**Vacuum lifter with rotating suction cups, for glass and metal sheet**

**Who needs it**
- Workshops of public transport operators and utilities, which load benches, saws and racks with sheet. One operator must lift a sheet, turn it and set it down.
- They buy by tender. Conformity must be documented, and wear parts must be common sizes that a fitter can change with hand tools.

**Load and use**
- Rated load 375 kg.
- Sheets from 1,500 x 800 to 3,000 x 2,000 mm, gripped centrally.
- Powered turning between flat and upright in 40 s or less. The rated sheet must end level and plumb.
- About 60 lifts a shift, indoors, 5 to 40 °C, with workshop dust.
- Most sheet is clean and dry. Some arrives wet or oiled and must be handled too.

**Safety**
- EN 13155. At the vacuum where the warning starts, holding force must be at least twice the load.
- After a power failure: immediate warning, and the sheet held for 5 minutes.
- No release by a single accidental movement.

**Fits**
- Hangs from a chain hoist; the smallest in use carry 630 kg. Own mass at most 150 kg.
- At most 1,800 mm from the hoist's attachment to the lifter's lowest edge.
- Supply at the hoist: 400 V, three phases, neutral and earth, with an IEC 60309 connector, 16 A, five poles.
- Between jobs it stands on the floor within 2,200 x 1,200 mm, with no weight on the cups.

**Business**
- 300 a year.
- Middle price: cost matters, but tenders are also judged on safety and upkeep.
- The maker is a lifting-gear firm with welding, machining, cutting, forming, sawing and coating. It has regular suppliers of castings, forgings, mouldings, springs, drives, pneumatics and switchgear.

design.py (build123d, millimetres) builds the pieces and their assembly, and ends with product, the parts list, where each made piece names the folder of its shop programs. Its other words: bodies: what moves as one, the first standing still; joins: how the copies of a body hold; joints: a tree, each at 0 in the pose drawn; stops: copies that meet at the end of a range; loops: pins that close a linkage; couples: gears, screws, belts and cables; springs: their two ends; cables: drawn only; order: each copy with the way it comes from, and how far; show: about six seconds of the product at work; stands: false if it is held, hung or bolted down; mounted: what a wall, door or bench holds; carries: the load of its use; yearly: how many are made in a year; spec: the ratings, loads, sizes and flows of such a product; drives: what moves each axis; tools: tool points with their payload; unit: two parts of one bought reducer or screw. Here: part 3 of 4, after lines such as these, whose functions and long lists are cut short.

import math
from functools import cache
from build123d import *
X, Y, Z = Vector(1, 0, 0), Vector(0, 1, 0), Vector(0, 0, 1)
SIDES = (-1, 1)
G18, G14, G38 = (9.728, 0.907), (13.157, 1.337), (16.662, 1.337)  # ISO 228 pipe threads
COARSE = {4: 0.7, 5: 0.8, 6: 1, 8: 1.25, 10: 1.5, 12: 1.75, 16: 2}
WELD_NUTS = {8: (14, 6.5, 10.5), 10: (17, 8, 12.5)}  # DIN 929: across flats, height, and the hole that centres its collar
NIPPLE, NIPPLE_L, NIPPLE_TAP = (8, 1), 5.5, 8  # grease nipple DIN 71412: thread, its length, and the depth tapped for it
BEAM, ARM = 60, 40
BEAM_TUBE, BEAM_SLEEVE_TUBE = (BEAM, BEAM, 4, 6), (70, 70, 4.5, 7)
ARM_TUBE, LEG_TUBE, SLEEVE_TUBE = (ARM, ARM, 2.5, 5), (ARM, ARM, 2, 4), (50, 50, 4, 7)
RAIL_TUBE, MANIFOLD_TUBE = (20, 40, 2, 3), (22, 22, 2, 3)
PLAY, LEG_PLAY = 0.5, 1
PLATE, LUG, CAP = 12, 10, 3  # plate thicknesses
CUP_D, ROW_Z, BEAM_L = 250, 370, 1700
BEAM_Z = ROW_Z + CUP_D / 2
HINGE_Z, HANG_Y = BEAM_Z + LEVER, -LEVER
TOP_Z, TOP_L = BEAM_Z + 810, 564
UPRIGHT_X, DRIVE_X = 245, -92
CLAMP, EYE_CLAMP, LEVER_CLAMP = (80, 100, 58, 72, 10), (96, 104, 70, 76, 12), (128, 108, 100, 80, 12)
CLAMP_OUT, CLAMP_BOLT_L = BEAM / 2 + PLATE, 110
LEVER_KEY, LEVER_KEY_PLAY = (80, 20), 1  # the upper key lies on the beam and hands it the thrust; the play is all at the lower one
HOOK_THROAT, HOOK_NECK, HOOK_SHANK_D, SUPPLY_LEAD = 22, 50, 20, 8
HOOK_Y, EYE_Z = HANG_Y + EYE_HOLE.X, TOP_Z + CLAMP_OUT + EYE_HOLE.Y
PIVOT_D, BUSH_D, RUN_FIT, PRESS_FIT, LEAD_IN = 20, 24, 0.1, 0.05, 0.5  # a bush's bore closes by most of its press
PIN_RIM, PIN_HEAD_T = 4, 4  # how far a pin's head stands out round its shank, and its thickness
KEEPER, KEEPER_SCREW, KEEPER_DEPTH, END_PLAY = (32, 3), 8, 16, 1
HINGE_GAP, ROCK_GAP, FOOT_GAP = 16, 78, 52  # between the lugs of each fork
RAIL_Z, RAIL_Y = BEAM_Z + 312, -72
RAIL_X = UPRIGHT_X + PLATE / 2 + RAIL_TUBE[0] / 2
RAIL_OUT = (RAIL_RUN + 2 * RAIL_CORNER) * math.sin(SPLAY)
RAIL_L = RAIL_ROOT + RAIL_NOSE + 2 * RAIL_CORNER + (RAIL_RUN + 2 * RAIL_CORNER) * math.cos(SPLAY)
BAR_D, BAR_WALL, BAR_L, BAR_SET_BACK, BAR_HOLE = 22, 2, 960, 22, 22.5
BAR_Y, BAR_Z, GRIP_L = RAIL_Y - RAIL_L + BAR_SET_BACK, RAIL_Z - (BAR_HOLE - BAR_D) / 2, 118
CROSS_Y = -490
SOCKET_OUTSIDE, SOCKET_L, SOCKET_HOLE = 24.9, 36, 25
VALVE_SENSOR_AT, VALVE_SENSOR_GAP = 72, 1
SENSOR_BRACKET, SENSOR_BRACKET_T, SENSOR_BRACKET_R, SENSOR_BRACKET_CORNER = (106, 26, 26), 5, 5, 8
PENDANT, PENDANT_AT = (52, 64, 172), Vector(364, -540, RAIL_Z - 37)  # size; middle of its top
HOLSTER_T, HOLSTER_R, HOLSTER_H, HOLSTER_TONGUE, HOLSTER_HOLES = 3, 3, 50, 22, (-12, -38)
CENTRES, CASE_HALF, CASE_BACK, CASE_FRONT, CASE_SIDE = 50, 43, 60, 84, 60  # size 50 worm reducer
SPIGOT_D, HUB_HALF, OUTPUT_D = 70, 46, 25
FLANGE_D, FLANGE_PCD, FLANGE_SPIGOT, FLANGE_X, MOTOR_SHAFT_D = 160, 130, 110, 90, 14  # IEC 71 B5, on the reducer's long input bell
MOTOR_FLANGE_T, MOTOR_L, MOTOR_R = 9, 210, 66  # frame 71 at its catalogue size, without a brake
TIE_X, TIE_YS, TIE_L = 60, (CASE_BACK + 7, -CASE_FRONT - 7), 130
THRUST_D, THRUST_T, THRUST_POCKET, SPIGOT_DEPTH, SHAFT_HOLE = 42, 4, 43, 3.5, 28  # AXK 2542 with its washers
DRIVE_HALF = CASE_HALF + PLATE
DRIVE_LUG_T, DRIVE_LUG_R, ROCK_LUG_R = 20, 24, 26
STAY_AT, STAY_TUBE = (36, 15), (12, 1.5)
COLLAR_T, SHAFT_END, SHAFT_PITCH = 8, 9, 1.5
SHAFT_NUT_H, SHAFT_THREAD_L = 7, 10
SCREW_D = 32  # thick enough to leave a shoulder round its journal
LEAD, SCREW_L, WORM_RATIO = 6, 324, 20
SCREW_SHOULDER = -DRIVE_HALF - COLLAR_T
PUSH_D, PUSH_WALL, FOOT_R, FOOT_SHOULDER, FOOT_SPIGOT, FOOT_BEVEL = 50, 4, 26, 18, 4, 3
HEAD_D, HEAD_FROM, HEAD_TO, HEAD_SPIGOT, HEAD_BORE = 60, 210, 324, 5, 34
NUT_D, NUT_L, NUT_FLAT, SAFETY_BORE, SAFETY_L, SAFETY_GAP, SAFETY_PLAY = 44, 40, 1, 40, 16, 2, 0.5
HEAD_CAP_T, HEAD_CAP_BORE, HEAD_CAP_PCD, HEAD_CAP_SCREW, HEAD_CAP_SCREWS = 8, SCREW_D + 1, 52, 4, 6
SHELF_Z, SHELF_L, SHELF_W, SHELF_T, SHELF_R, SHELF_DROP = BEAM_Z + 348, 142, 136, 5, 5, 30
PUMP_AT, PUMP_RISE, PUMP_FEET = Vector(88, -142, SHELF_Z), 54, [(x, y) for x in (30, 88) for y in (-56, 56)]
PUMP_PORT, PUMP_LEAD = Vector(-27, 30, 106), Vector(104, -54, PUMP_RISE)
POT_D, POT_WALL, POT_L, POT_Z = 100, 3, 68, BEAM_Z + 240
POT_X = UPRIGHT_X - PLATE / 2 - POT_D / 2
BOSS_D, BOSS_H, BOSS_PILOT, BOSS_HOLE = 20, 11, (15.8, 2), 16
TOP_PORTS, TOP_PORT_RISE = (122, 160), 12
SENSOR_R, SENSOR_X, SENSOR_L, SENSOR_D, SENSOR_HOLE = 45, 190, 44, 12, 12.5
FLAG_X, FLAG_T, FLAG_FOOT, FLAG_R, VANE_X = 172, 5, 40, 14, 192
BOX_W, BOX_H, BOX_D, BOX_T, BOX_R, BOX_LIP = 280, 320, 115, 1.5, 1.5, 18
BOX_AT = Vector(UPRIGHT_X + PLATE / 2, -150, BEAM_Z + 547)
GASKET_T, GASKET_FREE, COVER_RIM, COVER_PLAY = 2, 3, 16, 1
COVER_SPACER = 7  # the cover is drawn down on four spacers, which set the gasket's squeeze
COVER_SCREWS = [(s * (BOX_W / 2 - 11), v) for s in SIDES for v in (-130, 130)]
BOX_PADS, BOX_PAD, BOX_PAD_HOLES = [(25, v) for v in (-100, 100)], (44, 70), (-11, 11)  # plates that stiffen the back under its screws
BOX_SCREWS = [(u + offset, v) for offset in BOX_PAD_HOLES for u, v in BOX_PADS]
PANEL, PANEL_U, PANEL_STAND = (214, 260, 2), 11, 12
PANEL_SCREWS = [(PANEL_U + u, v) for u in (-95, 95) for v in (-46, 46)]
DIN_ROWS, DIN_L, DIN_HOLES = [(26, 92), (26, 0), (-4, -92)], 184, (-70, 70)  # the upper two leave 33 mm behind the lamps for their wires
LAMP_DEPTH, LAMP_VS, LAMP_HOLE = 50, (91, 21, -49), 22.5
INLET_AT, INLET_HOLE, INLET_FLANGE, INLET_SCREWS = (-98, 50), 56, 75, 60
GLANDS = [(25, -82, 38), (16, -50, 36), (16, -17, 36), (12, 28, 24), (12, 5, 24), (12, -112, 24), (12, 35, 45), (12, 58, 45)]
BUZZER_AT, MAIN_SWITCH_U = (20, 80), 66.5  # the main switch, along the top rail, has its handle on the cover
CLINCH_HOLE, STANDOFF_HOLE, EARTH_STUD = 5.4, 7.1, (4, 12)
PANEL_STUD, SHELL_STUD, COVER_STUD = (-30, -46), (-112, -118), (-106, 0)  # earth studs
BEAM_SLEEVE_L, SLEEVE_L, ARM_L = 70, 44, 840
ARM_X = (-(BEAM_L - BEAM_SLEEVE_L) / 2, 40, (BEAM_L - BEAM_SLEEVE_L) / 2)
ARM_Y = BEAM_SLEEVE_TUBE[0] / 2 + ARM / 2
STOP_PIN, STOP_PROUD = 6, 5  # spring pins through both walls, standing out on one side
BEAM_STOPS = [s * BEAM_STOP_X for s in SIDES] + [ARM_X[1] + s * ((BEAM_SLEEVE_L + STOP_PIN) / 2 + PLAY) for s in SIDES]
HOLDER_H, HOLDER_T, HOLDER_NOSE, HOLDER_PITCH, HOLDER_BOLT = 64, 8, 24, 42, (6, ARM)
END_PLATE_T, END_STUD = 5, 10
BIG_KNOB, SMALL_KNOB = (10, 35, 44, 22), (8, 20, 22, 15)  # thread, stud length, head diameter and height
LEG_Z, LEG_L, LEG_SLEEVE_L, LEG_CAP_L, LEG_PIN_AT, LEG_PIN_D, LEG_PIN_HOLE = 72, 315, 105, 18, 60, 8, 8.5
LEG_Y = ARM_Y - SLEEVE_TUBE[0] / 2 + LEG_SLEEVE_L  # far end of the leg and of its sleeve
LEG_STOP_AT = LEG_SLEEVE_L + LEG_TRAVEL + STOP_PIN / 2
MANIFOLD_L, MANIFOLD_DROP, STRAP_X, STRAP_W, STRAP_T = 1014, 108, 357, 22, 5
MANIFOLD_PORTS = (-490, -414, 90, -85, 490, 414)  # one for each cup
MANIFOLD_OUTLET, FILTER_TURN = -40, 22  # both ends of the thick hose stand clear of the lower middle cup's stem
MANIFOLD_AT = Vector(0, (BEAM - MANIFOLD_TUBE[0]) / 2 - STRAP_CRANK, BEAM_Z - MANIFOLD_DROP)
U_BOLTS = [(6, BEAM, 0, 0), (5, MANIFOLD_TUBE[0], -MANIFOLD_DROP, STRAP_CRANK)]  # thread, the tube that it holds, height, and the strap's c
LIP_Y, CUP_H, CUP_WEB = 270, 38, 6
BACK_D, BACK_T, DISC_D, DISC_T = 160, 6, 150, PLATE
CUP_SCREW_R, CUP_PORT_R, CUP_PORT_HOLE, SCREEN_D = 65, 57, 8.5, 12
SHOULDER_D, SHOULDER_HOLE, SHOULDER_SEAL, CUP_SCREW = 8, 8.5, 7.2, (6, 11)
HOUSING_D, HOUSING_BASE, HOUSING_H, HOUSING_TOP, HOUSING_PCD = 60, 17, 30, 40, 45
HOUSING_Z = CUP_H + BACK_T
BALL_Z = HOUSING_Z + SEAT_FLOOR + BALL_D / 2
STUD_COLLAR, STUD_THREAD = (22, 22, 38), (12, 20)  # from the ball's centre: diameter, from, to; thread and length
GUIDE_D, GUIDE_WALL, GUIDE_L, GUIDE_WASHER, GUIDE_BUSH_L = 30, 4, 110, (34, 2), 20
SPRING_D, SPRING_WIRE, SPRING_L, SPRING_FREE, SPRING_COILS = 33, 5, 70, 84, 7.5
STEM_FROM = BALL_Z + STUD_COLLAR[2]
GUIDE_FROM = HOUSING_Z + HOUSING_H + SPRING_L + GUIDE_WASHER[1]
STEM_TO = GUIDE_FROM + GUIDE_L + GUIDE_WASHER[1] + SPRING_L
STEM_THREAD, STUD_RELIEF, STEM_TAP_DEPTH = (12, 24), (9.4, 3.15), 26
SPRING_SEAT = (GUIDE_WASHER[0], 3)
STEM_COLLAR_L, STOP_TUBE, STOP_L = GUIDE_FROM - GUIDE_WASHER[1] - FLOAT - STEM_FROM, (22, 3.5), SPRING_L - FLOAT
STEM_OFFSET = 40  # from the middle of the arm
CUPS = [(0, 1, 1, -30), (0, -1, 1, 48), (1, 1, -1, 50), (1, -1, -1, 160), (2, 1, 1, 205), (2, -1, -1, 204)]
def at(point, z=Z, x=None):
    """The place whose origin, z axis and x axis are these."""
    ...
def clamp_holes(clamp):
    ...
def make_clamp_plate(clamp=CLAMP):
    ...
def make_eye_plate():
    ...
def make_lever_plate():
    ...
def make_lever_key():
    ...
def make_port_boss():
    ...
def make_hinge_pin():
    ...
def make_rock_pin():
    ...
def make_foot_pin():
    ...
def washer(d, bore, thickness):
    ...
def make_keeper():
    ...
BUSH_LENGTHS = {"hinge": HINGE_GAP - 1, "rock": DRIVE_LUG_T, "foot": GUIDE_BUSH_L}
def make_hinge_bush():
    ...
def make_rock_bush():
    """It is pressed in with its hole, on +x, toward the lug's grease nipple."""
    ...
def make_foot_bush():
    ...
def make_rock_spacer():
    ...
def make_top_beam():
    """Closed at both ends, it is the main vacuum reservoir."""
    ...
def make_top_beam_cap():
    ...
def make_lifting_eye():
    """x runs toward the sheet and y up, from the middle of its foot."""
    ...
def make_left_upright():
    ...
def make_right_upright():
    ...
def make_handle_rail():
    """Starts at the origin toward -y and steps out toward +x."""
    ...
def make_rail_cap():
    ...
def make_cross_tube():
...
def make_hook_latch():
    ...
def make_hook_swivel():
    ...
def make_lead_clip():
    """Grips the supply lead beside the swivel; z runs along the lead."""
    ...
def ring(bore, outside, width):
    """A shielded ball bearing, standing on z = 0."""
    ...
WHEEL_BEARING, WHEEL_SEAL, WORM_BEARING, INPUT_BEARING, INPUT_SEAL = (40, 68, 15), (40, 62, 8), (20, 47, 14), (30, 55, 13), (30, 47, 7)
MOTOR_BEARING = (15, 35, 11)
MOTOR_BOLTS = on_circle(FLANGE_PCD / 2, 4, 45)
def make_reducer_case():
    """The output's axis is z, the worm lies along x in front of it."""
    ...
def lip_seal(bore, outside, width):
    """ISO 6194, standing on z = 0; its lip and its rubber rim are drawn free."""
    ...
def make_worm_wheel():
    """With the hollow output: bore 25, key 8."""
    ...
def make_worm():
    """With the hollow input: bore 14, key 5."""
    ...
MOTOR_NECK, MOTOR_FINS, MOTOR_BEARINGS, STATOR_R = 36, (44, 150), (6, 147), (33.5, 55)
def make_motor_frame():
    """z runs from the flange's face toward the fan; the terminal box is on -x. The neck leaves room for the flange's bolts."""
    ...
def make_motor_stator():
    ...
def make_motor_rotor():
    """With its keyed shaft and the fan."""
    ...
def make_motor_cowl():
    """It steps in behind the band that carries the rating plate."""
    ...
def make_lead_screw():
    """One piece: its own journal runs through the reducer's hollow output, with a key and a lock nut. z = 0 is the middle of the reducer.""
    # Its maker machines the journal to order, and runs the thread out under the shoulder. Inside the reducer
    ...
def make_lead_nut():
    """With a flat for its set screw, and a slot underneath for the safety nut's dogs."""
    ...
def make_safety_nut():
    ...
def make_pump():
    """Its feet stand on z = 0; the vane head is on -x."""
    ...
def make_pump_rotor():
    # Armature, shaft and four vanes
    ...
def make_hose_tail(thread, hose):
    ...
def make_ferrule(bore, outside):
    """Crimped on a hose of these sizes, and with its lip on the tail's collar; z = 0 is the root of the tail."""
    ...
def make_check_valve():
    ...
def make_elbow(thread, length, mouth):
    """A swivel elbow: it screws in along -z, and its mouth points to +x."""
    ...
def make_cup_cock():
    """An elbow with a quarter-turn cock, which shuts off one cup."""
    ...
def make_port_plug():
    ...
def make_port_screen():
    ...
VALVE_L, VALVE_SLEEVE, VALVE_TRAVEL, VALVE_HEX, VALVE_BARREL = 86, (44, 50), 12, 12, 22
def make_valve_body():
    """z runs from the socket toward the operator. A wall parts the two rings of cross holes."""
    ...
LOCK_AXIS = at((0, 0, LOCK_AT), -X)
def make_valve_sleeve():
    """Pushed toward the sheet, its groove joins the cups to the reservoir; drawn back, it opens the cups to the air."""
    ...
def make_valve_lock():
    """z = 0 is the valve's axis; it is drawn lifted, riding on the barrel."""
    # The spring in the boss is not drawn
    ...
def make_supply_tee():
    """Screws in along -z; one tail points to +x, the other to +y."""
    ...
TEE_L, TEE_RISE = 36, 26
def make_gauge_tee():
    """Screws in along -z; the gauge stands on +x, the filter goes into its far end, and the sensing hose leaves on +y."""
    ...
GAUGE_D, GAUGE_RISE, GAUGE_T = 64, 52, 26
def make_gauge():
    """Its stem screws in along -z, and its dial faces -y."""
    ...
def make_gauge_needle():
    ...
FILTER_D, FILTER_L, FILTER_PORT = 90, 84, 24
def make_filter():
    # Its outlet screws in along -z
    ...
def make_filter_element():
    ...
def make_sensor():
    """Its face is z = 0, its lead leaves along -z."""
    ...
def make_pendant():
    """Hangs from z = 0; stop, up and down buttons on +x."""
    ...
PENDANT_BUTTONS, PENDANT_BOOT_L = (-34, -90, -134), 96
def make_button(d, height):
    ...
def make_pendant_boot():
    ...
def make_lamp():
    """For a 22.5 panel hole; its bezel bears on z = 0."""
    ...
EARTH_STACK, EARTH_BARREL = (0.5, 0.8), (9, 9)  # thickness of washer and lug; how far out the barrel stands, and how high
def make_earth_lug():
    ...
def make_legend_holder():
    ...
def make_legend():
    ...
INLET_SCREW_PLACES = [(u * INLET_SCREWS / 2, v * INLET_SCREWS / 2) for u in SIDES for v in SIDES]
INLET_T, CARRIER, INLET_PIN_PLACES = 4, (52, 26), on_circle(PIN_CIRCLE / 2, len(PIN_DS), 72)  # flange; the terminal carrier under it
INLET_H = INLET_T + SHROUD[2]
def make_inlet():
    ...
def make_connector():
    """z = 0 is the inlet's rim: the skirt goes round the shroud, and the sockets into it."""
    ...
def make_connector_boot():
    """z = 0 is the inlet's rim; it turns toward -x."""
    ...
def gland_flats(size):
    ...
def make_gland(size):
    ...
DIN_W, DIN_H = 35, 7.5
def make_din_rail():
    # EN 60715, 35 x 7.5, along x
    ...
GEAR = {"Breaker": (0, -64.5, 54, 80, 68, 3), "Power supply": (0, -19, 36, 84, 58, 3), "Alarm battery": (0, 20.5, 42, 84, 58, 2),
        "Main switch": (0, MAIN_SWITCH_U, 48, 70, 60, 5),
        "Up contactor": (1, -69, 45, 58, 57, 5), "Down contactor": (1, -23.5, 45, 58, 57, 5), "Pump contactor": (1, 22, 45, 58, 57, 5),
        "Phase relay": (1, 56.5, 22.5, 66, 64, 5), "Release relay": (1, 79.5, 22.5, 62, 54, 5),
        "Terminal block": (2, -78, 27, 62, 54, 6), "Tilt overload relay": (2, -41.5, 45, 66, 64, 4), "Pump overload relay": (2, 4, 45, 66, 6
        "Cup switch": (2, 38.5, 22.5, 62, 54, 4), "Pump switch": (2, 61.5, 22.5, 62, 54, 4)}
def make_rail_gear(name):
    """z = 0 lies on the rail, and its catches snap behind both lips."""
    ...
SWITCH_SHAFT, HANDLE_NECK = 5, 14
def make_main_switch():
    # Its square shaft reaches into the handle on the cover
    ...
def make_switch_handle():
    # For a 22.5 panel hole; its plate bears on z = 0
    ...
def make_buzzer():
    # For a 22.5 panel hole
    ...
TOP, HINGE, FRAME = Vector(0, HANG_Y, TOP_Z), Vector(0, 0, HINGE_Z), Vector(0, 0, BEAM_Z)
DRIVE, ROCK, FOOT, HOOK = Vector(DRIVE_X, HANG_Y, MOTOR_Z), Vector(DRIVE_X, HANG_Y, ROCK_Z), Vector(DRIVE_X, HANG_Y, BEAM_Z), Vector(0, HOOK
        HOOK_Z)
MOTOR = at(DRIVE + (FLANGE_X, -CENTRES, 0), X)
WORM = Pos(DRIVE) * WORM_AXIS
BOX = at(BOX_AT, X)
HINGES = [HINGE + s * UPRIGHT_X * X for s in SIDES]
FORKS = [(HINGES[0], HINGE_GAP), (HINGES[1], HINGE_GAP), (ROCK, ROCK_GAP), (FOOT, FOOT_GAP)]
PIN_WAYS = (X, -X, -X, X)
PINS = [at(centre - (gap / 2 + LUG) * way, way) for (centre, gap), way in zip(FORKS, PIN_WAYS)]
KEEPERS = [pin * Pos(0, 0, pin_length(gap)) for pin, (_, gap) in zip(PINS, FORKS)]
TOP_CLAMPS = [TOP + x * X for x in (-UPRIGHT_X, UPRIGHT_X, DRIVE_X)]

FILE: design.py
HINGE_CLAMPS = [FRAME + s * UPRIGHT_X * X for s in SIDES]
CLAMP_BOLTS = [Pos(centre + (u, v, CLAMP_OUT)) for centre in TOP_CLAMPS + HINGE_CLAMPS for u, v in clamp_holes(CLAMP)]
LEVER_AT = at(FRAME + DRIVE_X * X, -Y)
HEAVY_BOLTS = [Pos(TOP + (u, v, CLAMP_OUT)) for u, v in clamp_holes(EYE_CLAMP)] + [LEVER_AT * Pos(u, v, CLAMP_OUT) for u,
        v in clamp_holes(LEVER_CLAMP)]
TIE_BOLTS = [Pos(DRIVE + (x, y, DRIVE_HALF)) for x, y in TIE_HOLES]
STAY, EYE = ROCK + (0, *STAY_AT), Vector(0, HOOK_Y, EYE_Z)
PIN_HEADS = [at(pin.position - PIN_HEAD_T * way, -way) for pin, way in zip(PINS, PIN_WAYS)]
NIPPLES = [*PIN_HEADS[:2], at(ROCK + DRIVE_LUG_R * Y, Y), PIN_HEADS[3], at(FOOT + (0, HEAD_D / 2, GREASE_Z), Y)]
FLIP = Rot(180, 0, 0)

RAILS = [at((s * RAIL_X, RAIL_Y, RAIL_Z), s * Z, s * X) for s in SIDES]
SOCKET = Vector(0, CROSS_Y, RAIL_Z)
VALVE = at(SOCKET - SOCKET_L / 2 * Y, -Y, -Z)
GAUGE_TEE = at(SOCKET + SOCKET_L / 2 * Y, Y, Z)
GAUGE = Pos(SOCKET + (0, SOCKET_L / 2 + 14, TEE_RISE))
FILTER = GAUGE_TEE * Pos(0, 0, TEE_L) * Rot(0, 0, FILTER_TURN)
SENSOR_BRACKET_AT = at(SOCKET + (0, SENSOR_BRACKET_T / 2, -RAIL_TUBE[1] / 2 - SENSOR_BRACKET[2]), Z, -Y)
VALVE_SENSOR = Pos(SOCKET + (0, -SOCKET_L / 2 - VALVE_SENSOR_AT, -VALVE_SLEEVE[0] / 2 - VALVE_SENSOR_GAP))
SLEEVE_AT = VALVE * Pos(0, 0, VALVE_HEX + VALVE_TRAVEL)
POT = Vector(POT_X, HANG_Y, POT_Z)
BOSSES = [at(TOP + (x, -BEAM / 2, TOP_PORT_RISE), -Y, way) for x, way in zip(TOP_PORTS, (-X, -Z))] + [at(POT + (0, -POT_D / 2, POT_PORT_Z), -Y)]
BOSSES += [at(MANIFOLD_AT + (x, -MANIFOLD_TUBE[0] / 2, 0), -Y, -Z) for x in MANIFOLD_PORTS]
BOSSES += [at(MANIFOLD_AT + (MANIFOLD_OUTLET, 0, -MANIFOLD_TUBE[0] / 2), -Z), at(POT + (0, POT_D / 2, POT_PORT_Z), Y, Z)]
PORTS = [boss * Pos(0, 0, BOSS_H) for boss in BOSSES]
TAILS = [FILTER * at((-FILTER_D / 2 - 6, 0, FILTER_PORT), -X), PORTS[9]]
SMALL_BARBS = [Pos(PUMP_AT + PUMP_PORT + 44 * Z), PORTS[2] * Pos(0, 0, 6), *[VALVE * at(9 * way + (VALVE_L + 13) * Z, way) for way in (X, Y)]]
HOLSTER = at(PENDANT_AT - (PENDANT[0] / 2 + HOLSTER_T) * X, X)
BUTTONS = [at(PENDANT_AT + (PENDANT[0] / 2, 0, v), X) for v in PENDANT_BUTTONS]
SENSORS = [at(HINGE + (SENSOR_X, s * SENSOR_R, 0), X) for s in SIDES]

BOX_TOP, BOX_FLOOR = at(BOX_AT + BOX_H / 2 * Z, -Z, Y), at(BOX_AT - BOX_H / 2 * Z, Z, -Y)
INLET = Pos(BOX_AT + (INLET_AT[1], INLET_AT[0], BOX_H / 2))
LAMPS = [at(BOX_AT + (LAMP_DEPTH, -BOX_W / 2, v), -Y) for v in LAMP_VS]
BUZZER = at(BOX_AT + (BUZZER_AT[1], BUZZER_AT[0], -BOX_H / 2), -Z)
GLAND_PLACES = [at(BOX_AT + (w, u, -BOX_H / 2), -Z) for _, u, w in GLANDS]
PANEL_TOP = PANEL_STAND + PANEL[2]
COVER_AT = BOX * Pos(0, 0, BOX_D + GASKET_T + BOX_T) * FLIP
EARTH_STUDS = [BOX * Pos(*PANEL_STUD, PANEL_STAND), BOX * Pos(*SHELL_STUD), COVER_AT * Pos(*COVER_STUD)]
EARTH_POINTS = [stud * Pos(0, 0, sheet) * Rot(0, 0, turn) for stud, sheet, turn in zip(EARTH_STUDS, (PANEL[2], BOX_T, BOX_T), (0, 90, 90))]
GEAR_PLACES = {name: BOX * Pos(*DIN_ROWS[row], PANEL_TOP + DIN_H) * Pos(u, 0) for name, (row, u, *_) in GEAR.items()}
SWITCH_HANDLE = COVER_AT * Pos(*COVER_HOLE) * FLIP

# Each sleeve is drawn toward its knob by the play, as it stands when clamped.
ARMS = [Vector(x, ARM_Y, BEAM_Z) for x in ARM_X]
BEAM_SLEEVES = [at((x, 0, BEAM_Z - PLAY), X, -Z) for x in ARM_X]
HOLDERS = [at(ARMS[arm] + (side * STEM_OFFSET, ARM / 2, row * ROW_Z), Y, side * X) for arm, row, side, _ in CUPS]
HOLDER_U_BOLTS = [at(ARMS[arm] + (0, -ARM / 2, row * ROW_Z + s * HOLDER_PITCH / 2), Y, Z) for arm, row, _, _ in CUPS for s in SIDES]
LEGS = [(arm, row) for arm in (0, 2) for row in (1, -1)]
LEG_HOLDERS = [at(ARMS[arm] + (-row * LEG_PLAY, 0, row * LEG_Z), Z, -row * X) for arm, row in LEGS]
LEG_PLACES = [at((ARM_X[arm] + row * (SLEEVE_TUBE[0] - LEG_PLAY), LEG_Y, BEAM_Z + row * LEG_Z), -Y, Z) for arm, row in LEGS]
CUP_PLACES = [at((ARM_X[arm] + side * STEM_OFFSET, LIP_Y, BEAM_Z + row * ROW_Z), -Y, X.rotate(Axis.Y, -angle)) for arm, row, side, angle in CUPS]
CUP_ELBOWS = [cup * Pos(CUP_PORT_R, 0, HOUSING_Z) * Rot(0, 0, turn) for cup, turn in zip(CUP_PLACES, (-45, 0, -120, -20, 55, -70))]
U_BOLT_PLACES = [[at(FRAME + (s * STRAP_X, BEAM / 2 - tube - crank, height), Y) for s in SIDES] for _, tube, height, crank in U_BOLTS]


def across(point, thickness, up=Z):
    """The place of a plate that stands across x, centred on this point, with its own y along up."""
    return at(point - thickness / 2 * X, X, up.cross(X))


def on_cups(*places):
    return [cup * place for cup in CUP_PLACES for place in places]


def under(places, depth):
    """Where the nuts sit, for bolts or bushings at these places."""
    return [place * Pos(0, 0, -depth) * FLIP for place in places]


def u_bolt_nuts(places, d, tube, plate=STRAP_T):
    return [place * Pos(0, s * u_bolt_half(d, tube), tube + plate) for place in places for s in SIDES]


def placed(piece, places):
    return [place * piece for place in places]


if __name__ == "__main__":
    assembly = Compound(children=[
        Pos(HOOK + HOOK_NECK * Z) * make_hook_swivel(),  # Hook swivel-1
        at(HOOK + (22, 0, HOOK_NECK + 21), X) * make_lead_clip(),  # Lead clip-1
        Pos(HOOK) * make_hook(),  # Hook-1
        Pos(HOOK) * make_hook_latch(),  # Hook latch-1
        across(TOP + CLAMP_OUT * Z, PLATE) * make_lifting_eye(),  # Lifting eye-1
        Pos(TOP) * make_top_beam(),  # Top beam-1
        *placed(make_top_beam_cap(), [at(TOP + s * TOP_L / 2 * X, s * X) for s in SIDES]),  # Top beam cap
        *placed(make_port_boss(), BOSSES),  # Port boss
        *placed(make_clamp_plate(), [Pos(c + z * Z) for clamps, z in ((TOP_CLAMPS, -CLAMP_OUT), (TOP_CLAMPS + HINGE_CLAMPS, BEAM / 2), (HINGE_CLAMPS, -CLAMP_OUT)) for c in clamps]),  # Clamp plate
        *placed(make_eye_plate(), [Pos(TOP + z * Z) for z in (BEAM / 2, -CLAMP_OUT)]),  # Eye plate
        *placed(make_lever_plate(), [LEVER_AT * Pos(0, 0, z) for z in (BEAM / 2, -CLAMP_OUT)]),  # Lever plate
        *placed(make_lever_key(), [LEVER_AT * Pos(0, s * ((BEAM + LEVER_KEY[1]) / 2 + play), BEAM / 2 - PLATE) for s, play in zip(SIDES, (LEVER_KEY_PLAY, 0))]),  # Lever key
        *placed(make_socket_screw(10, CLAMP_BOLT_L), CLAMP_BOLTS),  # Clamp bolt
        *placed(make_lock_nut(10), under(CLAMP_BOLTS, 2 * CLAMP_OUT)),  # Clamp nut
        *placed(make_socket_screw(12, CLAMP_BOLT_L), HEAVY_BOLTS),  # Heavy clamp bolt
        *placed(make_lock_nut(12), under(HEAVY_BOLTS, 2 * CLAMP_OUT)),  # Heavy clamp nut
        across(HINGES[0], PLATE) * make_left_upright(),  # Left upright-1
        across(HINGES[1], PLATE) * make_right_upright(),  # Right upright-1
        *placed(make_handle_rail(), RAILS),  # Handle rail
        *placed(make_rail_cap(), [rail * end for rail in RAILS for end in (at((0, 0, 0), Y), at((RAIL_OUT, -RAIL_L, 0), -Y))]),  # Rail cap
        Pos(SOCKET) * make_cross_tube(),  # Cross tube-1
        at((-BAR_L / 2, BAR_Y, BAR_Z), X) * make_handlebar(),  # Handlebar-1
        *placed(make_grip(), [at((s * BAR_L / 2, BAR_Y, BAR_Z), s * X) for s in SIDES]),  # Grip
        at(SOCKET - SOCKET_L / 2 * Y, Y) * make_valve_socket(),  # Valve socket-1
        SENSOR_BRACKET_AT * make_sensor_bracket(),  # Sensor bracket-1
        HOLSTER * make_pendant_bracket(),  # Pendant bracket-1
        at((SHELF_X, PUMP_AT.Y, SHELF_Z), -Z, -X) * make_pump_shelf(),  # Pump shelf-1
        Pos(POT) * make_pot_shell(),  # Pot shell-1
        *placed(make_pot_lid(), [Pos(POT + z * Z) for z in (POT_L, -CAP)]),  # Pot lid
        at(HINGE + VANE_X * X, X) * make_switch_vane(),  # Switch vane-1

        *placed(make_hinge_bush(), [across(hinge, BUSH_LENGTHS["hinge"]) for hinge in HINGES]),  # Hinge bush
        across(ROCK, BUSH_LENGTHS["rock"]) * make_rock_bush(),  # Rock bush-1
        *placed(make_foot_bush(), [at(FOOT + s * (FOOT_GAP - 1) / 2 * X, -s * X) for s in SIDES]),  # Foot bush
        *placed(make_hinge_pin(), PINS[:2]),  # Hinge pin
        PINS[2] * make_rock_pin(),  # Rock pin-1
        PINS[3] * make_foot_pin(),  # Foot pin-1
        *placed(make_keeper(), KEEPERS),  # Keeper
        *placed(make_hex_bolt(KEEPER_SCREW, 16), [keeper * Pos(0, 0, KEEPER[1]) for keeper in KEEPERS]),  # Keeper bolt
        *placed(make_rock_spacer(), [at(ROCK + s * ROCK_GAP / 2 * X, -s * X) for s in SIDES]),  # Rock spacer
        *placed(make_grease_nipple(), NIPPLES),  # Grease nipple

        across(ROCK, DRIVE_LUG_T, -Z) * make_drive_lug(),  # Drive lug-1
        *placed(make_drive_plate(), [at(DRIVE + s * CASE_HALF * Z, s * Z, s * X) for s in (1, -1)]),  # Drive plate
        *placed(make_rock_lug(), [across(ROCK + s * (ROCK_GAP + LUG) / 2 * X, LUG) for s in SIDES]),  # Rock lug
        across(STAY, ROCK_GAP) * make_stay_tube(),  # Stay tube-1
        at(STAY - (ROCK_GAP / 2 + LUG) * X, -X) * make_hex_bolt(8, 110),  # Stay bolt-1
        at(STAY + (ROCK_GAP / 2 + LUG) * X, X) * make_lock_nut(8),  # Stay nut-1
        *placed(make_socket_screw(10, TIE_L), TIE_BOLTS),  # Tie bolt
        *placed(make_lock_nut(10), under(TIE_BOLTS, 2 * DRIVE_HALF)),  # Tie nut
        Pos(DRIVE) * make_reducer_case(),  # Reducer case-1
        Pos(DRIVE) * make_worm_wheel(),  # Worm wheel-1
        WORM * make_worm(),  # Worm-1
        *placed(ring(*WHEEL_BEARING), [at(DRIVE + s * 18 * Z, s * Z) for s in SIDES]),  # Wheel bearing
        *placed(lip_seal(*WHEEL_SEAL), [at(DRIVE + s * 37 * Z, s * Z) for s in SIDES]),  # Wheel seal
        WORM * Pos(0, 0, -56) * ring(*WORM_BEARING),  # Worm bearing-1
        WORM * Pos(0, 0, 45) * ring(*INPUT_BEARING),  # Input bearing-1
        WORM * Pos(0, 0, 64) * lip_seal(*INPUT_SEAL),  # Input seal-1
        MOTOR * make_motor_frame(),  # Motor frame-1
        MOTOR * make_motor_stator(),  # Motor stator-1
        MOTOR * make_motor_rotor(),  # Motor rotor-1
        MOTOR * make_motor_cowl(),  # Motor cowl-1
        *placed(ring(*MOTOR_BEARING), [MOTOR * Pos(0, 0, z) for z in MOTOR_BEARINGS]),  # Motor bearing
        *placed(make_hex_bolt(8, 20), [MOTOR * Pos(x, y, MOTOR_FLANGE_T) for x, y in MOTOR_BOLTS]),  # Motor screw
        Pos(DRIVE) * make_lead_screw(),  # Lead screw-1
        Pos(DRIVE + SCREW_SHOULDER * Z) * make_thrust_collar(),  # Thrust collar-1
        Pos(DRIVE) * make_key(),  # Shaft key-1
        Pos(DRIVE + DRIVE_HALF * Z) * make_shaft_nut(),  # Shaft nut-1
        at(DRIVE + (0, -OUTPUT_D / 2 - SHAFT_LOCK[1], DRIVE_HALF + SHAFT_NUT_H / 2), -Y) * make_set_screw(*SHAFT_LOCK),  # Shaft set screw-1
        *placed(washer(THRUST_D, OUTPUT_D + 1, THRUST_T / 2), [at(DRIVE + s * (DRIVE_HALF - THRUST_T) * Z, s * Z) for s in (1, -1)]),  # Thrust bearing race
        *placed(washer(THRUST_D, OUTPUT_D + 0.05, THRUST_T / 2), [at(DRIVE + s * DRIVE_HALF * Z, -s * Z) for s in (1, -1)]),  # Thrust bearing runner
        Pos(FOOT) * make_push_foot(),  # Push foot-1
        Pos(FOOT + FOOT_SHOULDER * Z) * make_push_tube(),  # Push tube-1
        Pos(FOOT) * make_nut_housing(),  # Nut housing-1
        Pos(FOOT + NUT_SEAT * Z) * make_lead_nut(),  # Lead nut-1
        Pos(FOOT + SAFETY_Z * Z) * make_safety_nut(),  # Safety nut-1
        at(FOOT + (0, NUT_D / 2 - NUT_FLAT + 8, NUT_LOCK_Z), Y) * make_set_screw(8, 8),  # Nut set screw-1

        Pos(FOOT + HEAD_TO * Z) * make_nut_cap(),  # Nut cap-1
        *placed(make_socket_screw(HEAD_CAP_SCREW, 16), [Pos(FOOT + (x, y, HEAD_TO + HEAD_CAP_T)) for x, y in HEAD_CAP_HOLES]),  # Nut cap screw

        Pos(FRAME) * make_main_beam(),  # Main beam-1
        *placed(make_beam_cap(), [at(FRAME + s * (BEAM_L / 2 - LUG) * X, s * X) for s in SIDES]),  # Beam cap
        *placed(make_end_plate(), [at(FRAME + s * BEAM_L / 2 * X, s * X) for s in SIDES]),  # End plate
        *placed(rod(END_STUD, 35), [at(FRAME + s * (BEAM_L / 2 + 35 - LUG) * X, s * X) for s in SIDES]),  # End stud
        *placed(make_lock_nut(END_STUD), [at(FRAME + s * (BEAM_L / 2 + END_PLATE_T) * X, s * X) for s in SIDES]),  # End nut
        *placed(make_frame_lug(), [across(centre + s * (gap + LUG) / 2 * X, LUG, up) for (centre, gap), up in zip(FORKS[:2] + FORKS[3:], (Z, Z, -Y)) for s in SIDES]),  # Frame lug
        across(HINGE + FLAG_X * X, FLAG_T) * make_switch_bracket(),  # Switch bracket-1
        *placed(make_sensor(), SENSORS),  # Limit switch
        VALVE_SENSOR * make_sensor(),  # Valve sensor-1
        *placed(plain_nut(SENSOR_D, 18, 6), [at(HINGE + (FLAG_X + u * FLAG_T / 2, s * SENSOR_R, 0), u * X) for u in SIDES for s in SIDES] + [SENSOR_BRACKET_AT * at((SENSOR_BRACKET_HOLE, 0, (1 + u) * SENSOR_BRACKET_T / 2), u * Z) for u in SIDES]),  # Switch nut
        *placed(make_beam_sleeve(), BEAM_SLEEVES),  # Beam sleeve
        *placed(make_weld_nut(10), [p * at((BEAM_SLEEVE_TUBE[0] / 2, 0, 0), X) for p in BEAM_SLEEVES]),  # Beam sleeve nut
        *placed(make_knob(BIG_KNOB), [p * at((BEAM / 2 - PLAY, 0, 0), X) for p in BEAM_SLEEVES]),  # Arm knob
        *placed(make_cross_arm(), [Pos(arm) for arm in ARMS]),  # Cross arm
        *placed(make_arm_cap(), [at(arm + s * ARM_L / 2 * Z, s * Z) for arm in ARMS for s in (1, -1)]),  # Arm cap
        *placed(make_spring_pin(STOP_PIN, ARM + STOP_PROUD), [at(arm + (0, -ARM / 2, z), Y) for arm in ARMS for z in ARM_STOPS]),  # Arm stop pin
        *placed(make_spring_pin(STOP_PIN, BEAM + STOP_PROUD), [at(FRAME + (x, -BEAM / 2, 0), Y) for x in BEAM_STOPS]),  # Beam stop pin
        *placed(make_holder_plate(), HOLDERS),  # Holder plate
        *placed(make_u_bolt(*HOLDER_BOLT, HOLDER_T), HOLDER_U_BOLTS),  # Holder U-bolt
        *placed(make_lock_nut(HOLDER_BOLT[0]), u_bolt_nuts(HOLDER_U_BOLTS, *HOLDER_BOLT, HOLDER_T)),  # Holder nut
        *placed(make_arm_sleeve(), LEG_HOLDERS),  # Arm sleeve
        *placed(make_weld_nut(8), [p * at((SLEEVE_TUBE[0] / 2, 0, 0), X) for p in LEG_HOLDERS]),  # Arm sleeve nut
        *placed(make_knob(SMALL_KNOB), [p * at((ARM / 2 - LEG_PLAY, 0, 0), X) for p in LEG_HOLDERS]),  # Sleeve knob
        *placed(make_leg_sleeve(), LEG_PLACES),  # Leg sleeve
        *placed(make_leg(), LEG_PLACES),  # Leg
        *placed(make_leg_foot(), [leg * FLIP for leg in LEG_PLACES]),  # Leg foot
        *placed(make_leg_cap(), [leg * Pos(0, 0, LEG_L - LEG_CAP_L) for leg in LEG_PLACES]),  # Leg cap
        *placed(make_leg_pin(), [leg * at((SLEEVE_TUBE[0] / 2, 0, LEG_PIN_AT), X) for leg in LEG_PLACES]),  # Leg pin
        *placed(make_spring_pin(STOP_PIN, ARM + 2 * STOP_PROUD), [leg * at((0, -ARM / 2 - STOP_PROUD, LEG_STOP_AT), Y) for leg in LEG_PLACES]),  # Leg stop pin
        Pos(MANIFOLD_AT) * make_manifold(),  # Manifold-1
        *placed(make_manifold_cap(), [at(MANIFOLD_AT + s * MANIFOLD_L / 2 * X, s * X) for s in SIDES]),  # Manifold cap
        *placed(make_manifold_strap(), [at(FRAME + (s * STRAP_X, BEAM / 2 + STRAP_T, 0), -Y) for s in SIDES]),  # Manifold strap
        *placed(make_u_bolt(*U_BOLTS[0][:2]), U_BOLT_PLACES[0]),  # Beam U-bolt
        *placed(make_lock_nut(6), u_bolt_nuts(U_BOLT_PLACES[0], *U_BOLTS[0][:2])),  # Beam U-bolt nut
        *placed(make_u_bolt(*U_BOLTS[1][:2]), U_BOLT_PLACES[1]),  # Manifold U-bolt
        *placed(make_lock_nut(5), u_bolt_nuts(U_BOLT_PLACES[1], *U_BOLTS[1][:2])),  # Manifold U-bolt nut
        *placed(make_cup_cock(), PORTS[3:9]),  # Cup cock

        *placed(make_guide_tube(), on_cups(Pos(0, 0, GUIDE_FROM))),  # Guide tube
        *placed(make_guide_bush(), on_cups(Pos(0, 0, GUIDE_FROM), Pos(0, 0, GUIDE_FROM + GUIDE_L) * FLIP)),  # Guide bush
        *placed(make_guide_washer(), on_cups(Pos(0, 0, GUIDE_FROM - GUIDE_WASHER[1]), Pos(0, 0, GUIDE_FROM + GUIDE_L))),  # Guide washer
        *placed(make_stem(), on_cups(Pos(0, 0, STEM_FROM))),  # Stem
        *placed(make_ball_stud(), on_cups(Pos(0, 0, BALL_Z))),  # Ball stud
        *placed(make_stem_spring(), on_cups(Pos(0, 0, HOUSING_Z + HOUSING_H), Pos(0, 0, STEM_TO - SPRING_L))),  # Stem spring
        *placed(make_stop_tube(), on_cups(Pos(0, 0, STEM_TO - STOP_L))),  # Stop tube
        *placed(make_spring_seat(), on_cups(Pos(0, 0, STEM_TO))),  # Spring seat
        *placed(make_lock_nut(12), on_cups(Pos(0, 0, STEM_TO + SPRING_SEAT[1]))),  # Stem nut
        *placed(make_cup(), CUP_PLACES),  # Suction cup
        *placed(make_back_plate(), on_cups(Pos(0, 0, CUP_H))),  # Back plate
        *placed(make_clamp_disc(), on_cups(Pos(0, 0, CUP_H - CUP_WEB - DISC_T))),  # Clamp disc
        *placed(make_shoulder_screw(), on_cups(*[Pos(x, y, HOUSING_Z) for x, y in CUP_SCREWS])),  # Cup screw
        *placed(make_ball_housing(), on_cups(Pos(0, 0, HOUSING_Z))),  # Ball housing
        *placed(make_ball_seat(), on_cups(Pos(0, 0, HOUSING_Z))),  # Ball seat
        *placed(make_countersunk_screw(), on_cups(*[Pos(x, y, CUP_H) * FLIP for x, y in HOUSING_SCREWS])),  # Housing screw
        *placed(make_elbow(G18, 5, 6), CUP_ELBOWS),  # Cup elbow
        *placed(make_port_plug(), on_cups(Pos(-CUP_PORT_R, 0, HOUSING_Z))),  # Port plug
        *placed(make_port_screen(), on_cups(Pos(CUP_PORT_R, 0, CUP_H - CUP_WEB - DISC_T))),  # Port screen

        Pos(PUMP_AT) * make_pump(),  # Vacuum pump-1
        at(PUMP_AT + PUMP_RISE * Z, X) * make_pump_rotor(),  # Pump rotor-1
        *placed(make_socket_screw(6, 20), [Pos(PUMP_AT + (x, y, 4)) for x, y in PUMP_FEET]),  # Pump screw
        *placed(make_lock_nut(6), under([Pos(PUMP_AT + (x, y)) for x, y in PUMP_FEET], SHELF_T)),  # Pump nut
        Pos(PUMP_AT + PUMP_PORT) * make_check_valve(),  # Check valve-1
        *placed(make_elbow(G14, 9, 12), PORTS[:2]),  # Reservoir elbow
        PORTS[2] * make_hose_tail(G14, 8),  # Pot tail-1
        PORTS[10] * make_elbow(G14, 9, 6),  # Sensing elbow-1
        *placed(make_hose_tail(G14, 12), TAILS),  # Hose tail
        *placed(make_ferrule(8, 12), SMALL_BARBS),  # Small ferrule
        *placed(make_ferrule(12, 18), [tail * Pos(0, 0, 6) for tail in TAILS]),  # Large ferrule
        VALVE * make_valve_body(),  # Slide valve body-1
        SLEEVE_AT * make_valve_sleeve(),  # Slide valve sleeve-1
        SLEEVE_AT * LOCK_AXIS * make_valve_lock(),  # Slide valve lock-1
        VALVE * Pos(0, 0, VALVE_L) * make_supply_tee(),  # Supply tee-1
        GAUGE_TEE * make_gauge_tee(),  # Gauge tee-1
        GAUGE * make_gauge(),  # Gauge-1
        GAUGE * at((0, 4 - GAUGE_T / 2, GAUGE_RISE), -Y) * Rot(0, 0, 135) * make_gauge_needle(),  # Gauge needle-1
        FILTER * make_filter(),  # Filter-1
        FILTER * Pos(0, 0, 14) * make_filter_element(),  # Filter element-1

        BOX * make_box_shell(),  # Box shell-1
        BOX_TOP * make_box_top(),  # Box top-1
        BOX_FLOOR * make_box_floor(),  # Box floor-1
        BOX * Pos(0, 0, BOX_D - (GASKET_FREE - GASKET_T) / 2) * make_box_gasket(),  # Box gasket-1
        COVER_AT * make_box_cover(),  # Box cover-1
        *placed(washer(COVER_SPACER, 4.3, GASKET_T), [BOX * Pos(u, v, BOX_D) for u, v in COVER_SCREWS]),  # Cover spacer
        *placed(make_pan_screw(10), [BOX * Pos(u, v, BOX_D + GASKET_T + BOX_T) for u, v in COVER_SCREWS]),  # Cover screw
        *placed(make_clinch_nut(), [BOX * Pos(u, v, BOX_D - BOX_T) * FLIP for u, v in COVER_SCREWS] + under([INLET * Pos(u, v) for u, v in INLET_SCREW_PLACES], BOX_T)),  # Clinch nut
        *placed(make_clinch_nut(), [BOX * Pos(u, v, PANEL_STAND) * FLIP for u, v in RAIL_SCREWS]),  # Rail nut
        *placed(washer(STANDOFF_HOLE, 4, PANEL_STAND), [BOX * Pos(u, v) for u, v in PANEL_SCREWS]),  # Standoff
        *placed(make_box_pad(), [BOX * Pos(u, v, BOX_T) for u, v in BOX_PADS]),  # Box pad
        *placed(make_socket_screw(6, 16), [BOX * Pos(u, v, BOX_T + CAP) for u, v in BOX_SCREWS]),  # Box screw
        BOX * Pos(0, 0, PANEL_STAND) * make_mounting_panel(),  # Mounting panel-1
        *placed(make_pan_screw(8), [BOX * Pos(u, v, PANEL_TOP) for u, v in PANEL_SCREWS]),  # Panel screw
        *placed(rod(*EARTH_STUD, Align.MIN), EARTH_STUDS),  # Earth stud
        *placed(washer(8, 4.3, EARTH_STACK[0]), EARTH_POINTS),  # Earth lock washer
        *placed(make_earth_lug(), [place * Pos(0, 0, EARTH_STACK[0]) for place in EARTH_POINTS]),  # Earth lug
        *placed(plain_nut(4, *NUTS[4]), [place * Pos(0, 0, sum(EARTH_STACK)) for place in EARTH_POINTS]),  # Earth nut
        *placed(make_din_rail(), [BOX * Pos(u, v, PANEL_TOP) for u, v in DIN_ROWS]),  # DIN rail
        *placed(make_pan_screw(6), [BOX * Pos(u, v, PANEL_TOP + 1) for u, v in RAIL_SCREWS]),  # Rail screw
        GEAR_PLACES["Breaker"] * make_rail_gear("Breaker"),  # Breaker-1
        GEAR_PLACES["Power supply"] * make_rail_gear("Power supply"),  # Power supply-1
        GEAR_PLACES["Alarm battery"] * make_rail_gear("Alarm battery"),  # Alarm battery-1
        *placed(make_rail_gear("Up contactor"), [GEAR_PLACES[f"{use} contactor"] for use in ("Up", "Down", "Pump")]),  # Contactor
        *placed(make_rail_gear("Tilt overload relay"), [GEAR_PLACES[f"{use} overload relay"] for use in ("Tilt", "Pump")]),  # Overload relay
        *placed(make_rail_gear("Cup switch"), [GEAR_PLACES[f"{use} switch"] for use in ("Cup", "Pump")]),  # Vacuum switch
        GEAR_PLACES["Phase relay"] * make_rail_gear("Phase relay"),  # Phase relay-1
        GEAR_PLACES["Release relay"] * make_rail_gear("Release relay"),  # Release relay-1
        GEAR_PLACES["Main switch"] * make_main_switch(),  # Main switch-1
        SWITCH_HANDLE * make_switch_handle(),  # Main handle-1
        GEAR_PLACES["Terminal block"] * make_rail_gear("Terminal block"),  # Terminal block-1
        LAMPS[0] * Pos(0, 0, 1.5) * make_lamp(),  # Green lamp-1
        LAMPS[1] * Pos(0, 0, 1.5) * make_lamp(),  # White lamp-1
        LAMPS[2] * Pos(0, 0, 1.5) * make_lamp(),  # Red lamp-1
        *placed(make_legend_holder(), LAMPS),  # Legend holder
        *placed(make_legend(), [lamp * Pos(0, -20.5, 1.5) for lamp in LAMPS]),  # Legend
        BUZZER * make_buzzer(),  # Buzzer-1
        *placed(plain_nut(22, 26, 6), under(LAMPS + [BUZZER, SWITCH_HANDLE], BOX_T)),  # Lamp nut
        INLET * make_inlet(),  # Supply inlet-1
        *placed(make_pan_screw(10), [INLET * Pos(u, v, INLET_T) for u, v in INLET_SCREW_PLACES]),  # Inlet screw
        INLET * Pos(0, 0, INLET_H) * make_connector(),  # Supply connector-1
        INLET * Pos(0, 0, INLET_H) * make_connector_boot(),  # Connector boot-1
        GLAND_PLACES[0] * make_gland(25),  # Large gland-1
        *placed(make_gland(16), GLAND_PLACES[1:3]),  # Motor gland
        *placed(make_gland(12), GLAND_PLACES[3:]),  # Small gland
        *placed(plain_nut(25, gland_flats(25), 4), under(GLAND_PLACES[:1], BOX_T)),  # Large gland nut
        *placed(plain_nut(16, gland_flats(16), 4), under(GLAND_PLACES[1:3], BOX_T)),  # Motor gland nut
        *placed(plain_nut(12, gland_flats(12), 4), under(GLAND_PLACES[3:], BOX_T)),  # Small gland nut
        Pos(PENDANT_AT) * make_pendant(),  # Pendant-1
        Pos(PENDANT_AT) * make_pendant_boot(),  # Pendant boot-1
        BUTTONS[0] * make_button(30, 12),  # Stop button-1
        *placed(make_button(20, 7), BUTTONS[1:]),  # Tilt button
        *placed(make_pan_screw(12), [HOLSTER * Pos(0, v) * FLIP for v in HOLSTER_HOLES]),  # Pendant screw
    ])


# ---------------------------------------------------------------- pieces

YELLOW, BOX_GREY, ZINC, BLACK_STEEL = "#f5bd1f paint", "#e2e4d8 paint", "zinc steel", "blackened steel"
S235, S355, DC01, C45, FREE_CUTTING = "mild steel S235", "structural steel S355", "steel DC01", "steel C45", "free-cutting steel 11SMnPb30"
MOTOR_UNIT = "three-phase motor IEC 71 B5, 400 V 0.37 kW, 1400 rpm"
REDUCER_UNIT = f"worm reducer NMRV 050, {WORM_RATIO}:1, input 71 B5"
SCREW_UNIT = f"lead screw set Tr{SCREW_D}x{LEAD} with keyed journal, bronze nut and safety nut"
THRUST_UNIT = "needle thrust bearing AXK 2542 with washers"
HOOK_UNIT = "swivel hook 1 t with latch"
PUMP_UNIT = "oil-free vane vacuum pump 400 V 180 W, 80 L/min"
VALVE_UNIT = "hand slide valve 3/2 G3/8 with sprung locking plunger"
CONNECTOR_UNIT = "angled connector IEC 60309, 400 V 16 A, 5 poles, with cord grip"
PENDANT_UNIT = "pendant station 24 V, two hold-to-run buttons and stop button"


def made(material, finish, *names, **more):
    return {name: {"folder": name.lower().replace(" ", "_"), "material": material, "finish": finish, **more} for name in names}


def standard(size, *names, finish=BLACK_STEEL):
    return {name: {"bought": size, "finish": finish} for name in names}


def bought(name, what, finish, material, grams, *threads, **more):
    return {name: {"bought": what, "finish": finish, "material": material, "grams": grams, **({"threads": list(threads)} if threads else {}), **more}}


def thread(male, size, start, end):
    d, pitch = size if isinstance(size, tuple) else (size, COARSE[size])
    start, end = (Vector(0, 0, p) if isinstance(p, (int, float)) else Vector(p) for p in (start, end))
    return {"male": male, "d": d, "pitch": pitch, "from": start, "to": end}


def u_bolt_threads(d, tube, plate=STRAP_T):
    half = u_bolt_half(d, tube)
    return [thread(True, d, (0, s * half, tube + plate + U_BOLT_TAIL), (0, s * half, tube - 4)) for s in SIDES]


STUD_END = STUD_COLLAR[2] + STUD_THREAD[1]
PIECES = {
    **made(S235, YELLOW, "Top beam cap", "Port boss", "Handle rail", "Rail cap", "Cross tube", "Handlebar", "Valve socket", "Pendant bracket",
           "Pump shelf", "Pot shell", "Pot lid", "Switch vane", "Drive plate", "Push foot", "Push tube", "Nut housing", "End plate",
           "Switch bracket", "Sensor bracket", "Beam sleeve",
           "Cross arm", "Arm cap", "Arm sleeve", "Leg sleeve", "Leg", "Leg foot", "Manifold", "Manifold cap", "Manifold strap", "Guide tube",
           "Back plate"),
    **made(S235, YELLOW, "Beam cap", threads=[thread(False, END_STUD, 0, LUG)]),
    **made(S355, YELLOW, "Top beam", "Main beam", "Clamp plate", "Eye plate", "Lever plate", "Lever key", "Lifting eye", "Left upright",
           "Right upright", "Drive lug", "Rock lug", "Frame lug", "Holder plate", "Nut cap"),
    **made(DC01, BOX_GREY, "Box shell", "Box top", "Box floor", "Box cover"),
    **made("galvanised steel DX51D", ZINC, "Mounting panel"),
    **made("foam", "black foam", "Box gasket"),
    **made(S235, ZINC, "Keeper", "Spring seat", "Guide washer", "Stay tube", "Stop tube", "Box pad", "Rock spacer"),
    **made("alloy steel 42CrMo4", ZINC, "Hinge pin", "Rock pin", "Foot pin"),
    **made(C45, BLACK_STEEL, "Thrust collar"),
    **made(C45, ZINC, "Stem", threads=[thread(False, STUD_THREAD[0], 0, STEM_TAP_DEPTH),
                                       thread(True, STEM_THREAD[0], STEM_L, STEM_STEP_END + STEM_RUN_OUT)]),
    **made(C45, ZINC, "Ball stud", threads=[thread(True, STUD_THREAD[0], STUD_END, STUD_COLLAR[2] + STUD_RELIEF[1])]),
    **made(FREE_CUTTING, ZINC, "Ball housing"),
    **made("phosphor bronze", "bronze", "Rock bush"),
    **made("acetal (POM)", "white plastic", "Ball seat"),
    **made("spring steel", ZINC, "Stem spring"),
    **made("aluminium 5052-H32", "aluminium", "Clamp disc"),
    **made("rubber NBR", "black rubber", "Suction cup"),

    **standard(f"ISO4762 M10x{CLAMP_BOLT_L}", "Clamp bolt"), **standard(f"ISO4762 M12x{CLAMP_BOLT_L}", "Heavy clamp bolt"),
    **standard(f"ISO4762 M10x{TIE_L}", "Tie bolt"),
    **standard("ISO7040 M10", "Clamp nut", "Tie nut", "End nut"), **standard("ISO7040 M12", "Heavy clamp nut"),
    **standard("ISO7040 M12", "Stem nut", finish=ZINC),
    **standard("ISO4017 M8x16", "Keeper bolt", finish=ZINC),
    **standard("ISO4017 M8x110", "Stay bolt", finish=ZINC), **standard("ISO7040 M8", "Stay nut", finish=ZINC),
    **standard("ISO4017 M8x20", "Motor screw", finish=ZINC), **standard("ISO10642 M6x16", "Housing screw"),
    **standard("ISO4026 M8x8", "Nut set screw"), **standard("ISO4026 M4x6", "Shaft set screw"),
    **standard("ISO4762 M4x16", "Nut cap screw", finish=ZINC), **standard("ROD M10x35", "End stud"),
    **standard("ISO4762 M6x20", "Pump screw"), **standard("ISO7040 M6", "Pump nut"), **standard("ISO4762 M6x16", "Box screw", finish=ZINC),
    **standard("ISO7040 M6", "Beam U-bolt nut", "Holder nut", finish=ZINC), **standard("ISO7040 M5", "Manifold U-bolt nut", finish=ZINC),
    **standard("ISO4035 M12x1", "Switch nut", finish="nickel"),
    **standard("ISO7045 M4x10", "Cover screw", "Inlet screw", finish=ZINC), **standard("ISO7045 M4x12", "Pendant screw", finish=ZINC),
    **standard("ISO7045 M4x8", "Panel screw", finish=ZINC), **standard("ISO7045 M4x6", "Rail screw", finish=ZINC),
    **standard("CLINCH M4", "Clinch nut", "Rail nut", finish=ZINC), **standard("STUD M4x12", "Earth stud", finish=ZINC),
    **standard("ISO4032 M4", "Earth nut", finish=ZINC), **standard(f"STANDOFF M4x{PANEL_STAND}", "Standoff", finish=ZINC),

    **bought("Cup screw", f"shoulder screw ISO 7379 {SHOULDER_D} x {SHOULDER_L}", BLACK_STEEL, "steel", 11,
             thread(True, CUP_SCREW[0], -SHOULDER_L, -SHOULDER_L - CUP_SCREW[1])),
    **bought("Holder U-bolt", "square U-bolt M6 for 40 tube", ZINC, "steel", 36, *u_bolt_threads(*HOLDER_BOLT, HOLDER_T)),
    **bought("Grease nipple", "grease nipple DIN 71412 A M8x1", ZINC, "steel", 4, thread(True, NIPPLE, 0, -NIPPLE_L)),
    **bought("Hinge bush", f"plain bush ISO 4379 {PIVOT_D} x {BUSH_D} x {BUSH_LENGTHS['hinge']}", "bronze", "phosphor bronze", 18),
    **bought("Foot bush", f"plain bush ISO 4379 {PIVOT_D} x {BUSH_D} x {GUIDE_BUSH_L}", "bronze", "phosphor bronze", 24),
    **bought("Guide bush", f"plain bush ISO 4379 {PIVOT_D} x {BUSH_D} x {GUIDE_BUSH_L}", "bronze", "phosphor bronze", 24),
    **bought("Leg stop pin", f"spring pin ISO 8752 {STOP_PIN} x {ARM + 2 * STOP_PROUD}", ZINC, "spring steel", 7),
    **bought("Arm stop pin", f"spring pin ISO 8752 {STOP_PIN} x {ARM + STOP_PROUD}", ZINC, "spring steel", 6),
    **bought("Beam stop pin", f"spring pin ISO 8752 {STOP_PIN} x {BEAM + STOP_PROUD}", ZINC, "spring steel", 9),
    **bought("Cover spacer", "spacer 7 x 4.3 x 2", "nickel", "brass", 0.4),
    **bought("Small ferrule", "crimp ferrule for hose 8 x 12", "brass", "brass", 3),
    **bought("Large ferrule", "crimp ferrule for hose 12 x 18", "brass", "brass", 5),
    **bought("Hook swivel", HOOK_UNIT, BLACK_STEEL, "steel", 170, thread(False, 6, (22, 0, 21), (15, 0, 21))),
    **bought("Hook", HOOK_UNIT, BLACK_STEEL, "steel", 560),
    **bought("Hook latch", HOOK_UNIT, ZINC, "steel", 12),
    **bought("Lead clip", "screw-in cord grip M6", "#e8a82a plastic", "PA6", 5, thread(True, 6, 0, -6)),
    **bought("Grip", "handlebar grip 22 x 120", "black rubber", "rubber", 45),
    **bought("Reducer case", REDUCER_UNIT, "#a9adb0 paint", "aluminium", 1450,
             *[thread(False, 8, (FLANGE_X, x - CENTRES, y), (FLANGE_X - 12, x - CENTRES, y)) for x, y in MOTOR_BOLTS]),
    **bought("Worm wheel", REDUCER_UNIT, "bronze", "bronze", 950),
    **bought("Worm", REDUCER_UNIT, "steel", "hardened steel", 480),
    **bought("Wheel bearing", REDUCER_UNIT, "steel", "steel", 190),  # 6008
    **bought("Worm bearing", REDUCER_UNIT, "steel", "steel", 105),  # 6204
    **bought("Input bearing", REDUCER_UNIT, "steel", "steel", 115),  # 6006
    **bought("Wheel seal", REDUCER_UNIT, "black rubber", "rubber NBR", 20),
    **bought("Input seal", REDUCER_UNIT, "black rubber", "rubber NBR", 10),
    **bought("Motor frame", MOTOR_UNIT, "#b9bcbf paint", "aluminium", 1500),
    **bought("Motor stator", MOTOR_UNIT, "copper", "steel", 3000),
    **bought("Motor rotor", MOTOR_UNIT, "steel", "steel", 1500),
    **bought("Motor cowl", MOTOR_UNIT, "#b9bcbf paint", "steel", 220),
    **bought("Motor bearing", MOTOR_UNIT, "steel", "steel", 45),  # 6202
    **bought("Shaft key", "parallel key DIN 6885 A 8x7x60", "steel", "steel", 25),
    **bought("Shaft nut", "slotted shaft nut M25x1.5 with radial lock", BLACK_STEEL, "steel", 30,
             thread(False, (OUTPUT_D, SHAFT_PITCH), 0, SHAFT_NUT_H),
             thread(False, SHAFT_LOCK[0], (0, -SHAFT_NUT_D / 2, SHAFT_NUT_H / 2), (0, -OUTPUT_D / 2, SHAFT_NUT_H / 2))),
    **bought("Thrust bearing race", THRUST_UNIT, "steel", "hardened steel", 10),
    **bought("Thrust bearing runner", THRUST_UNIT, "steel", "hardened steel", 10),
    **bought("Lead screw", SCREW_UNIT, BLACK_STEEL, "steel", 2170,
             thread(True, (OUTPUT_D, SHAFT_PITCH), DRIVE_HALF + SHAFT_END, DRIVE_HALF + SHAFT_END - SHAFT_THREAD_L)),
    **bought("Lead nut", SCREW_UNIT, "bronze", "bronze", 290),
    **bought("Safety nut", SCREW_UNIT, "steel", "steel", 75),
    **bought("Limit switch", "inductive proximity switch M12, 24 V 200 mA, two wires, break contact, range 4", "nickel", "brass", 25,
             thread(True, (SENSOR_D, 1), 0, 5 - SENSOR_L)),
    **bought("Valve sensor", "inductive proximity switch M12 for all metals, 24 V 200 mA, two wires, make contact, range 4", "nickel", "brass", 25,
             thread(True, (SENSOR_D, 1), 0, 5 - SENSOR_L)),
    **bought("Beam sleeve nut", "weld nut DIN 929 M10", YELLOW, "mild steel", 10, thread(False, 10, 0, WELD_NUTS[10][1])),
    **bought("Arm sleeve nut", "weld nut DIN 929 M8", YELLOW, "mild steel", 5, thread(False, 8, 0, WELD_NUTS[8][1])),
    **bought("Arm knob", "star knob 44 with stud M10x35", "black plastic", "steel", 45, thread(True, 10, 0, BIG_KNOB[1])),
    **bought("Sleeve knob", "lobed knob 22 with stud M8x20", "black plastic", "steel", 15, thread(True, 8, 0, SMALL_KNOB[1])),
    **bought("Leg cap", "ferrule for 40 x 40 tube", "black rubber", "rubber", 12),
    **bought("Leg pin", "ball detent pin 8 x 50", ZINC, "steel", 32),
    **bought("Beam U-bolt", "square U-bolt M6 for 60 tube", "#8a7a3a paint", "steel", 48, *u_bolt_threads(*U_BOLTS[0][:2])),
    **bought("Manifold U-bolt", "square U-bolt M5 for 22 tube", YELLOW, "steel", 16, *u_bolt_threads(*U_BOLTS[1][:2])),
    **bought("Cup cock", "push-in elbow with ball cock G1/4 x 6", "black plastic", "brass", 30, thread(True, G14, 0, -9)),
    **bought("Cup elbow", "push-in swivel elbow G1/8 x 6", "black plastic", "brass", 12, thread(True, G18, 0, -5)),
    **bought("Port plug", "screw plug G1/8 with seal", BLACK_STEEL, "steel", 6, thread(True, G18, 0, -5)),
    **bought("Port screen", "press-in screen 12, 60 mesh", "brass", "brass", 1),
    **bought("Vacuum pump", PUMP_UNIT, "#55575a paint", "aluminium", 3900, thread(False, G14, PUMP_PORT, PUMP_PORT - 11 * Z)),
    **bought("Pump rotor", PUMP_UNIT, "steel", "steel", 1200),
    **bought("Check valve", "check valve G1/4 with 8 mm tail", "brass", "brass", 85, thread(True, G14, 0, -9)),
    **bought("Reservoir elbow", "push-in swivel elbow G1/4 x 12", "#8f8068 plastic", "brass", 25, thread(True, G14, 0, -9)),
    **bought("Sensing elbow", "push-in swivel elbow G1/4 x 6", "black plastic", "brass", 18, thread(True, G14, 0, -9)),
    **bought("Pot tail", "hose tail G1/4 x 8", "brass", "brass", 22, thread(True, G14, 0, -9)),
    **bought("Hose tail", "hose tail G1/4 x 12", "brass", "brass", 25, thread(True, G14, 0, -9)),
    **bought("Slide valve body", VALVE_UNIT, "nickel", "brass", 170, thread(True, G38, 0, -11), thread(False, G38, VALVE_L, VALVE_L - 12)),
    **bought("Slide valve sleeve", VALVE_UNIT, "#1f7f86 paint", "aluminium", 130),
    **bought("Slide valve lock", VALVE_UNIT, "brass", "brass", 15),
    **bought("Supply tee", "corner tee G3/8 with two 8 mm tails", "brass", "brass", 60, thread(True, G38, 0, -10)),
    **bought("Gauge tee", "gauge adaptor G3/8 with G1/4 and 6 mm ports", "brass", "brass", 120, thread(True, G38, 0, -11),
             thread(False, G38, TEE_L, TEE_L - 12), thread(False, G14, (TEE_RISE, 0, 14), (TEE_RISE - 12, 0, 14))),
    **bought("Gauge", "vacuum gauge 63, G1/4", "#e9e7e0 paint", "stainless steel", 110, thread(True, G14, 0, -10)),
    **bought("Gauge needle", "vacuum gauge 63, G1/4", "black paint", "aluminium", 1),
    **bought("Filter", "inline vacuum filter G3/8", "black paint", "steel", 330, thread(True, G38, 0, -10),
             thread(False, G14, (-FILTER_D / 2 - 6, 0, FILTER_PORT), (5 - FILTER_D / 2, 0, FILTER_PORT))),
    **bought("Filter element", "inline vacuum filter G3/8", "white plastic", "polyester", 30),
    **bought("DIN rail", "DIN rail 35 x 7.5", ZINC, "steel", 60),
    **bought("Earth lock washer", "serrated lock washer DIN 6798 A 4.3", ZINC, "spring steel", 0.2),
    **bought("Earth lug", "angled ring terminal M4", "tin", "copper", 1),
    **bought("Breaker", "circuit breaker, 3 poles, 400 V C6", "light grey plastic", "PA6 V0", 310),
    **bought("Power supply", "rail power supply 230 V to 24 V 30 W, short-circuit proof", "dark grey plastic", "PC V0", 130),
    **bought("Alarm battery", "rail back-up module 24 V with NiMH battery, charger and fuse", "dark grey plastic", "PC V0", 260),
    **bought("Main switch", "load-break switch 400 V 16 A, 4 poles and auxiliary contact, with shaft", "dark grey plastic", "PA6 V0", 160),
    **bought("Main handle", "lockable door handle for load-break switch, 22 mm", "red plastic", "PA6 V0", 40, thread(True, (22, 1), 0, -HANDLE_NECK)),
    **bought("Phase relay", "phase sequence and phase failure relay 400 V, two changeover contacts", "light grey plastic", "PC V0", 90),
    **bought("Release relay", "rail relay, coil 24 V, four changeover contacts", "light grey plastic", "PC V0", 60),

    **bought("Contactor", "mini contactor 400 V 9 A, coil 24 V, with break contact and mechanical interlock", "light grey plastic", "PA6 V0", 200),
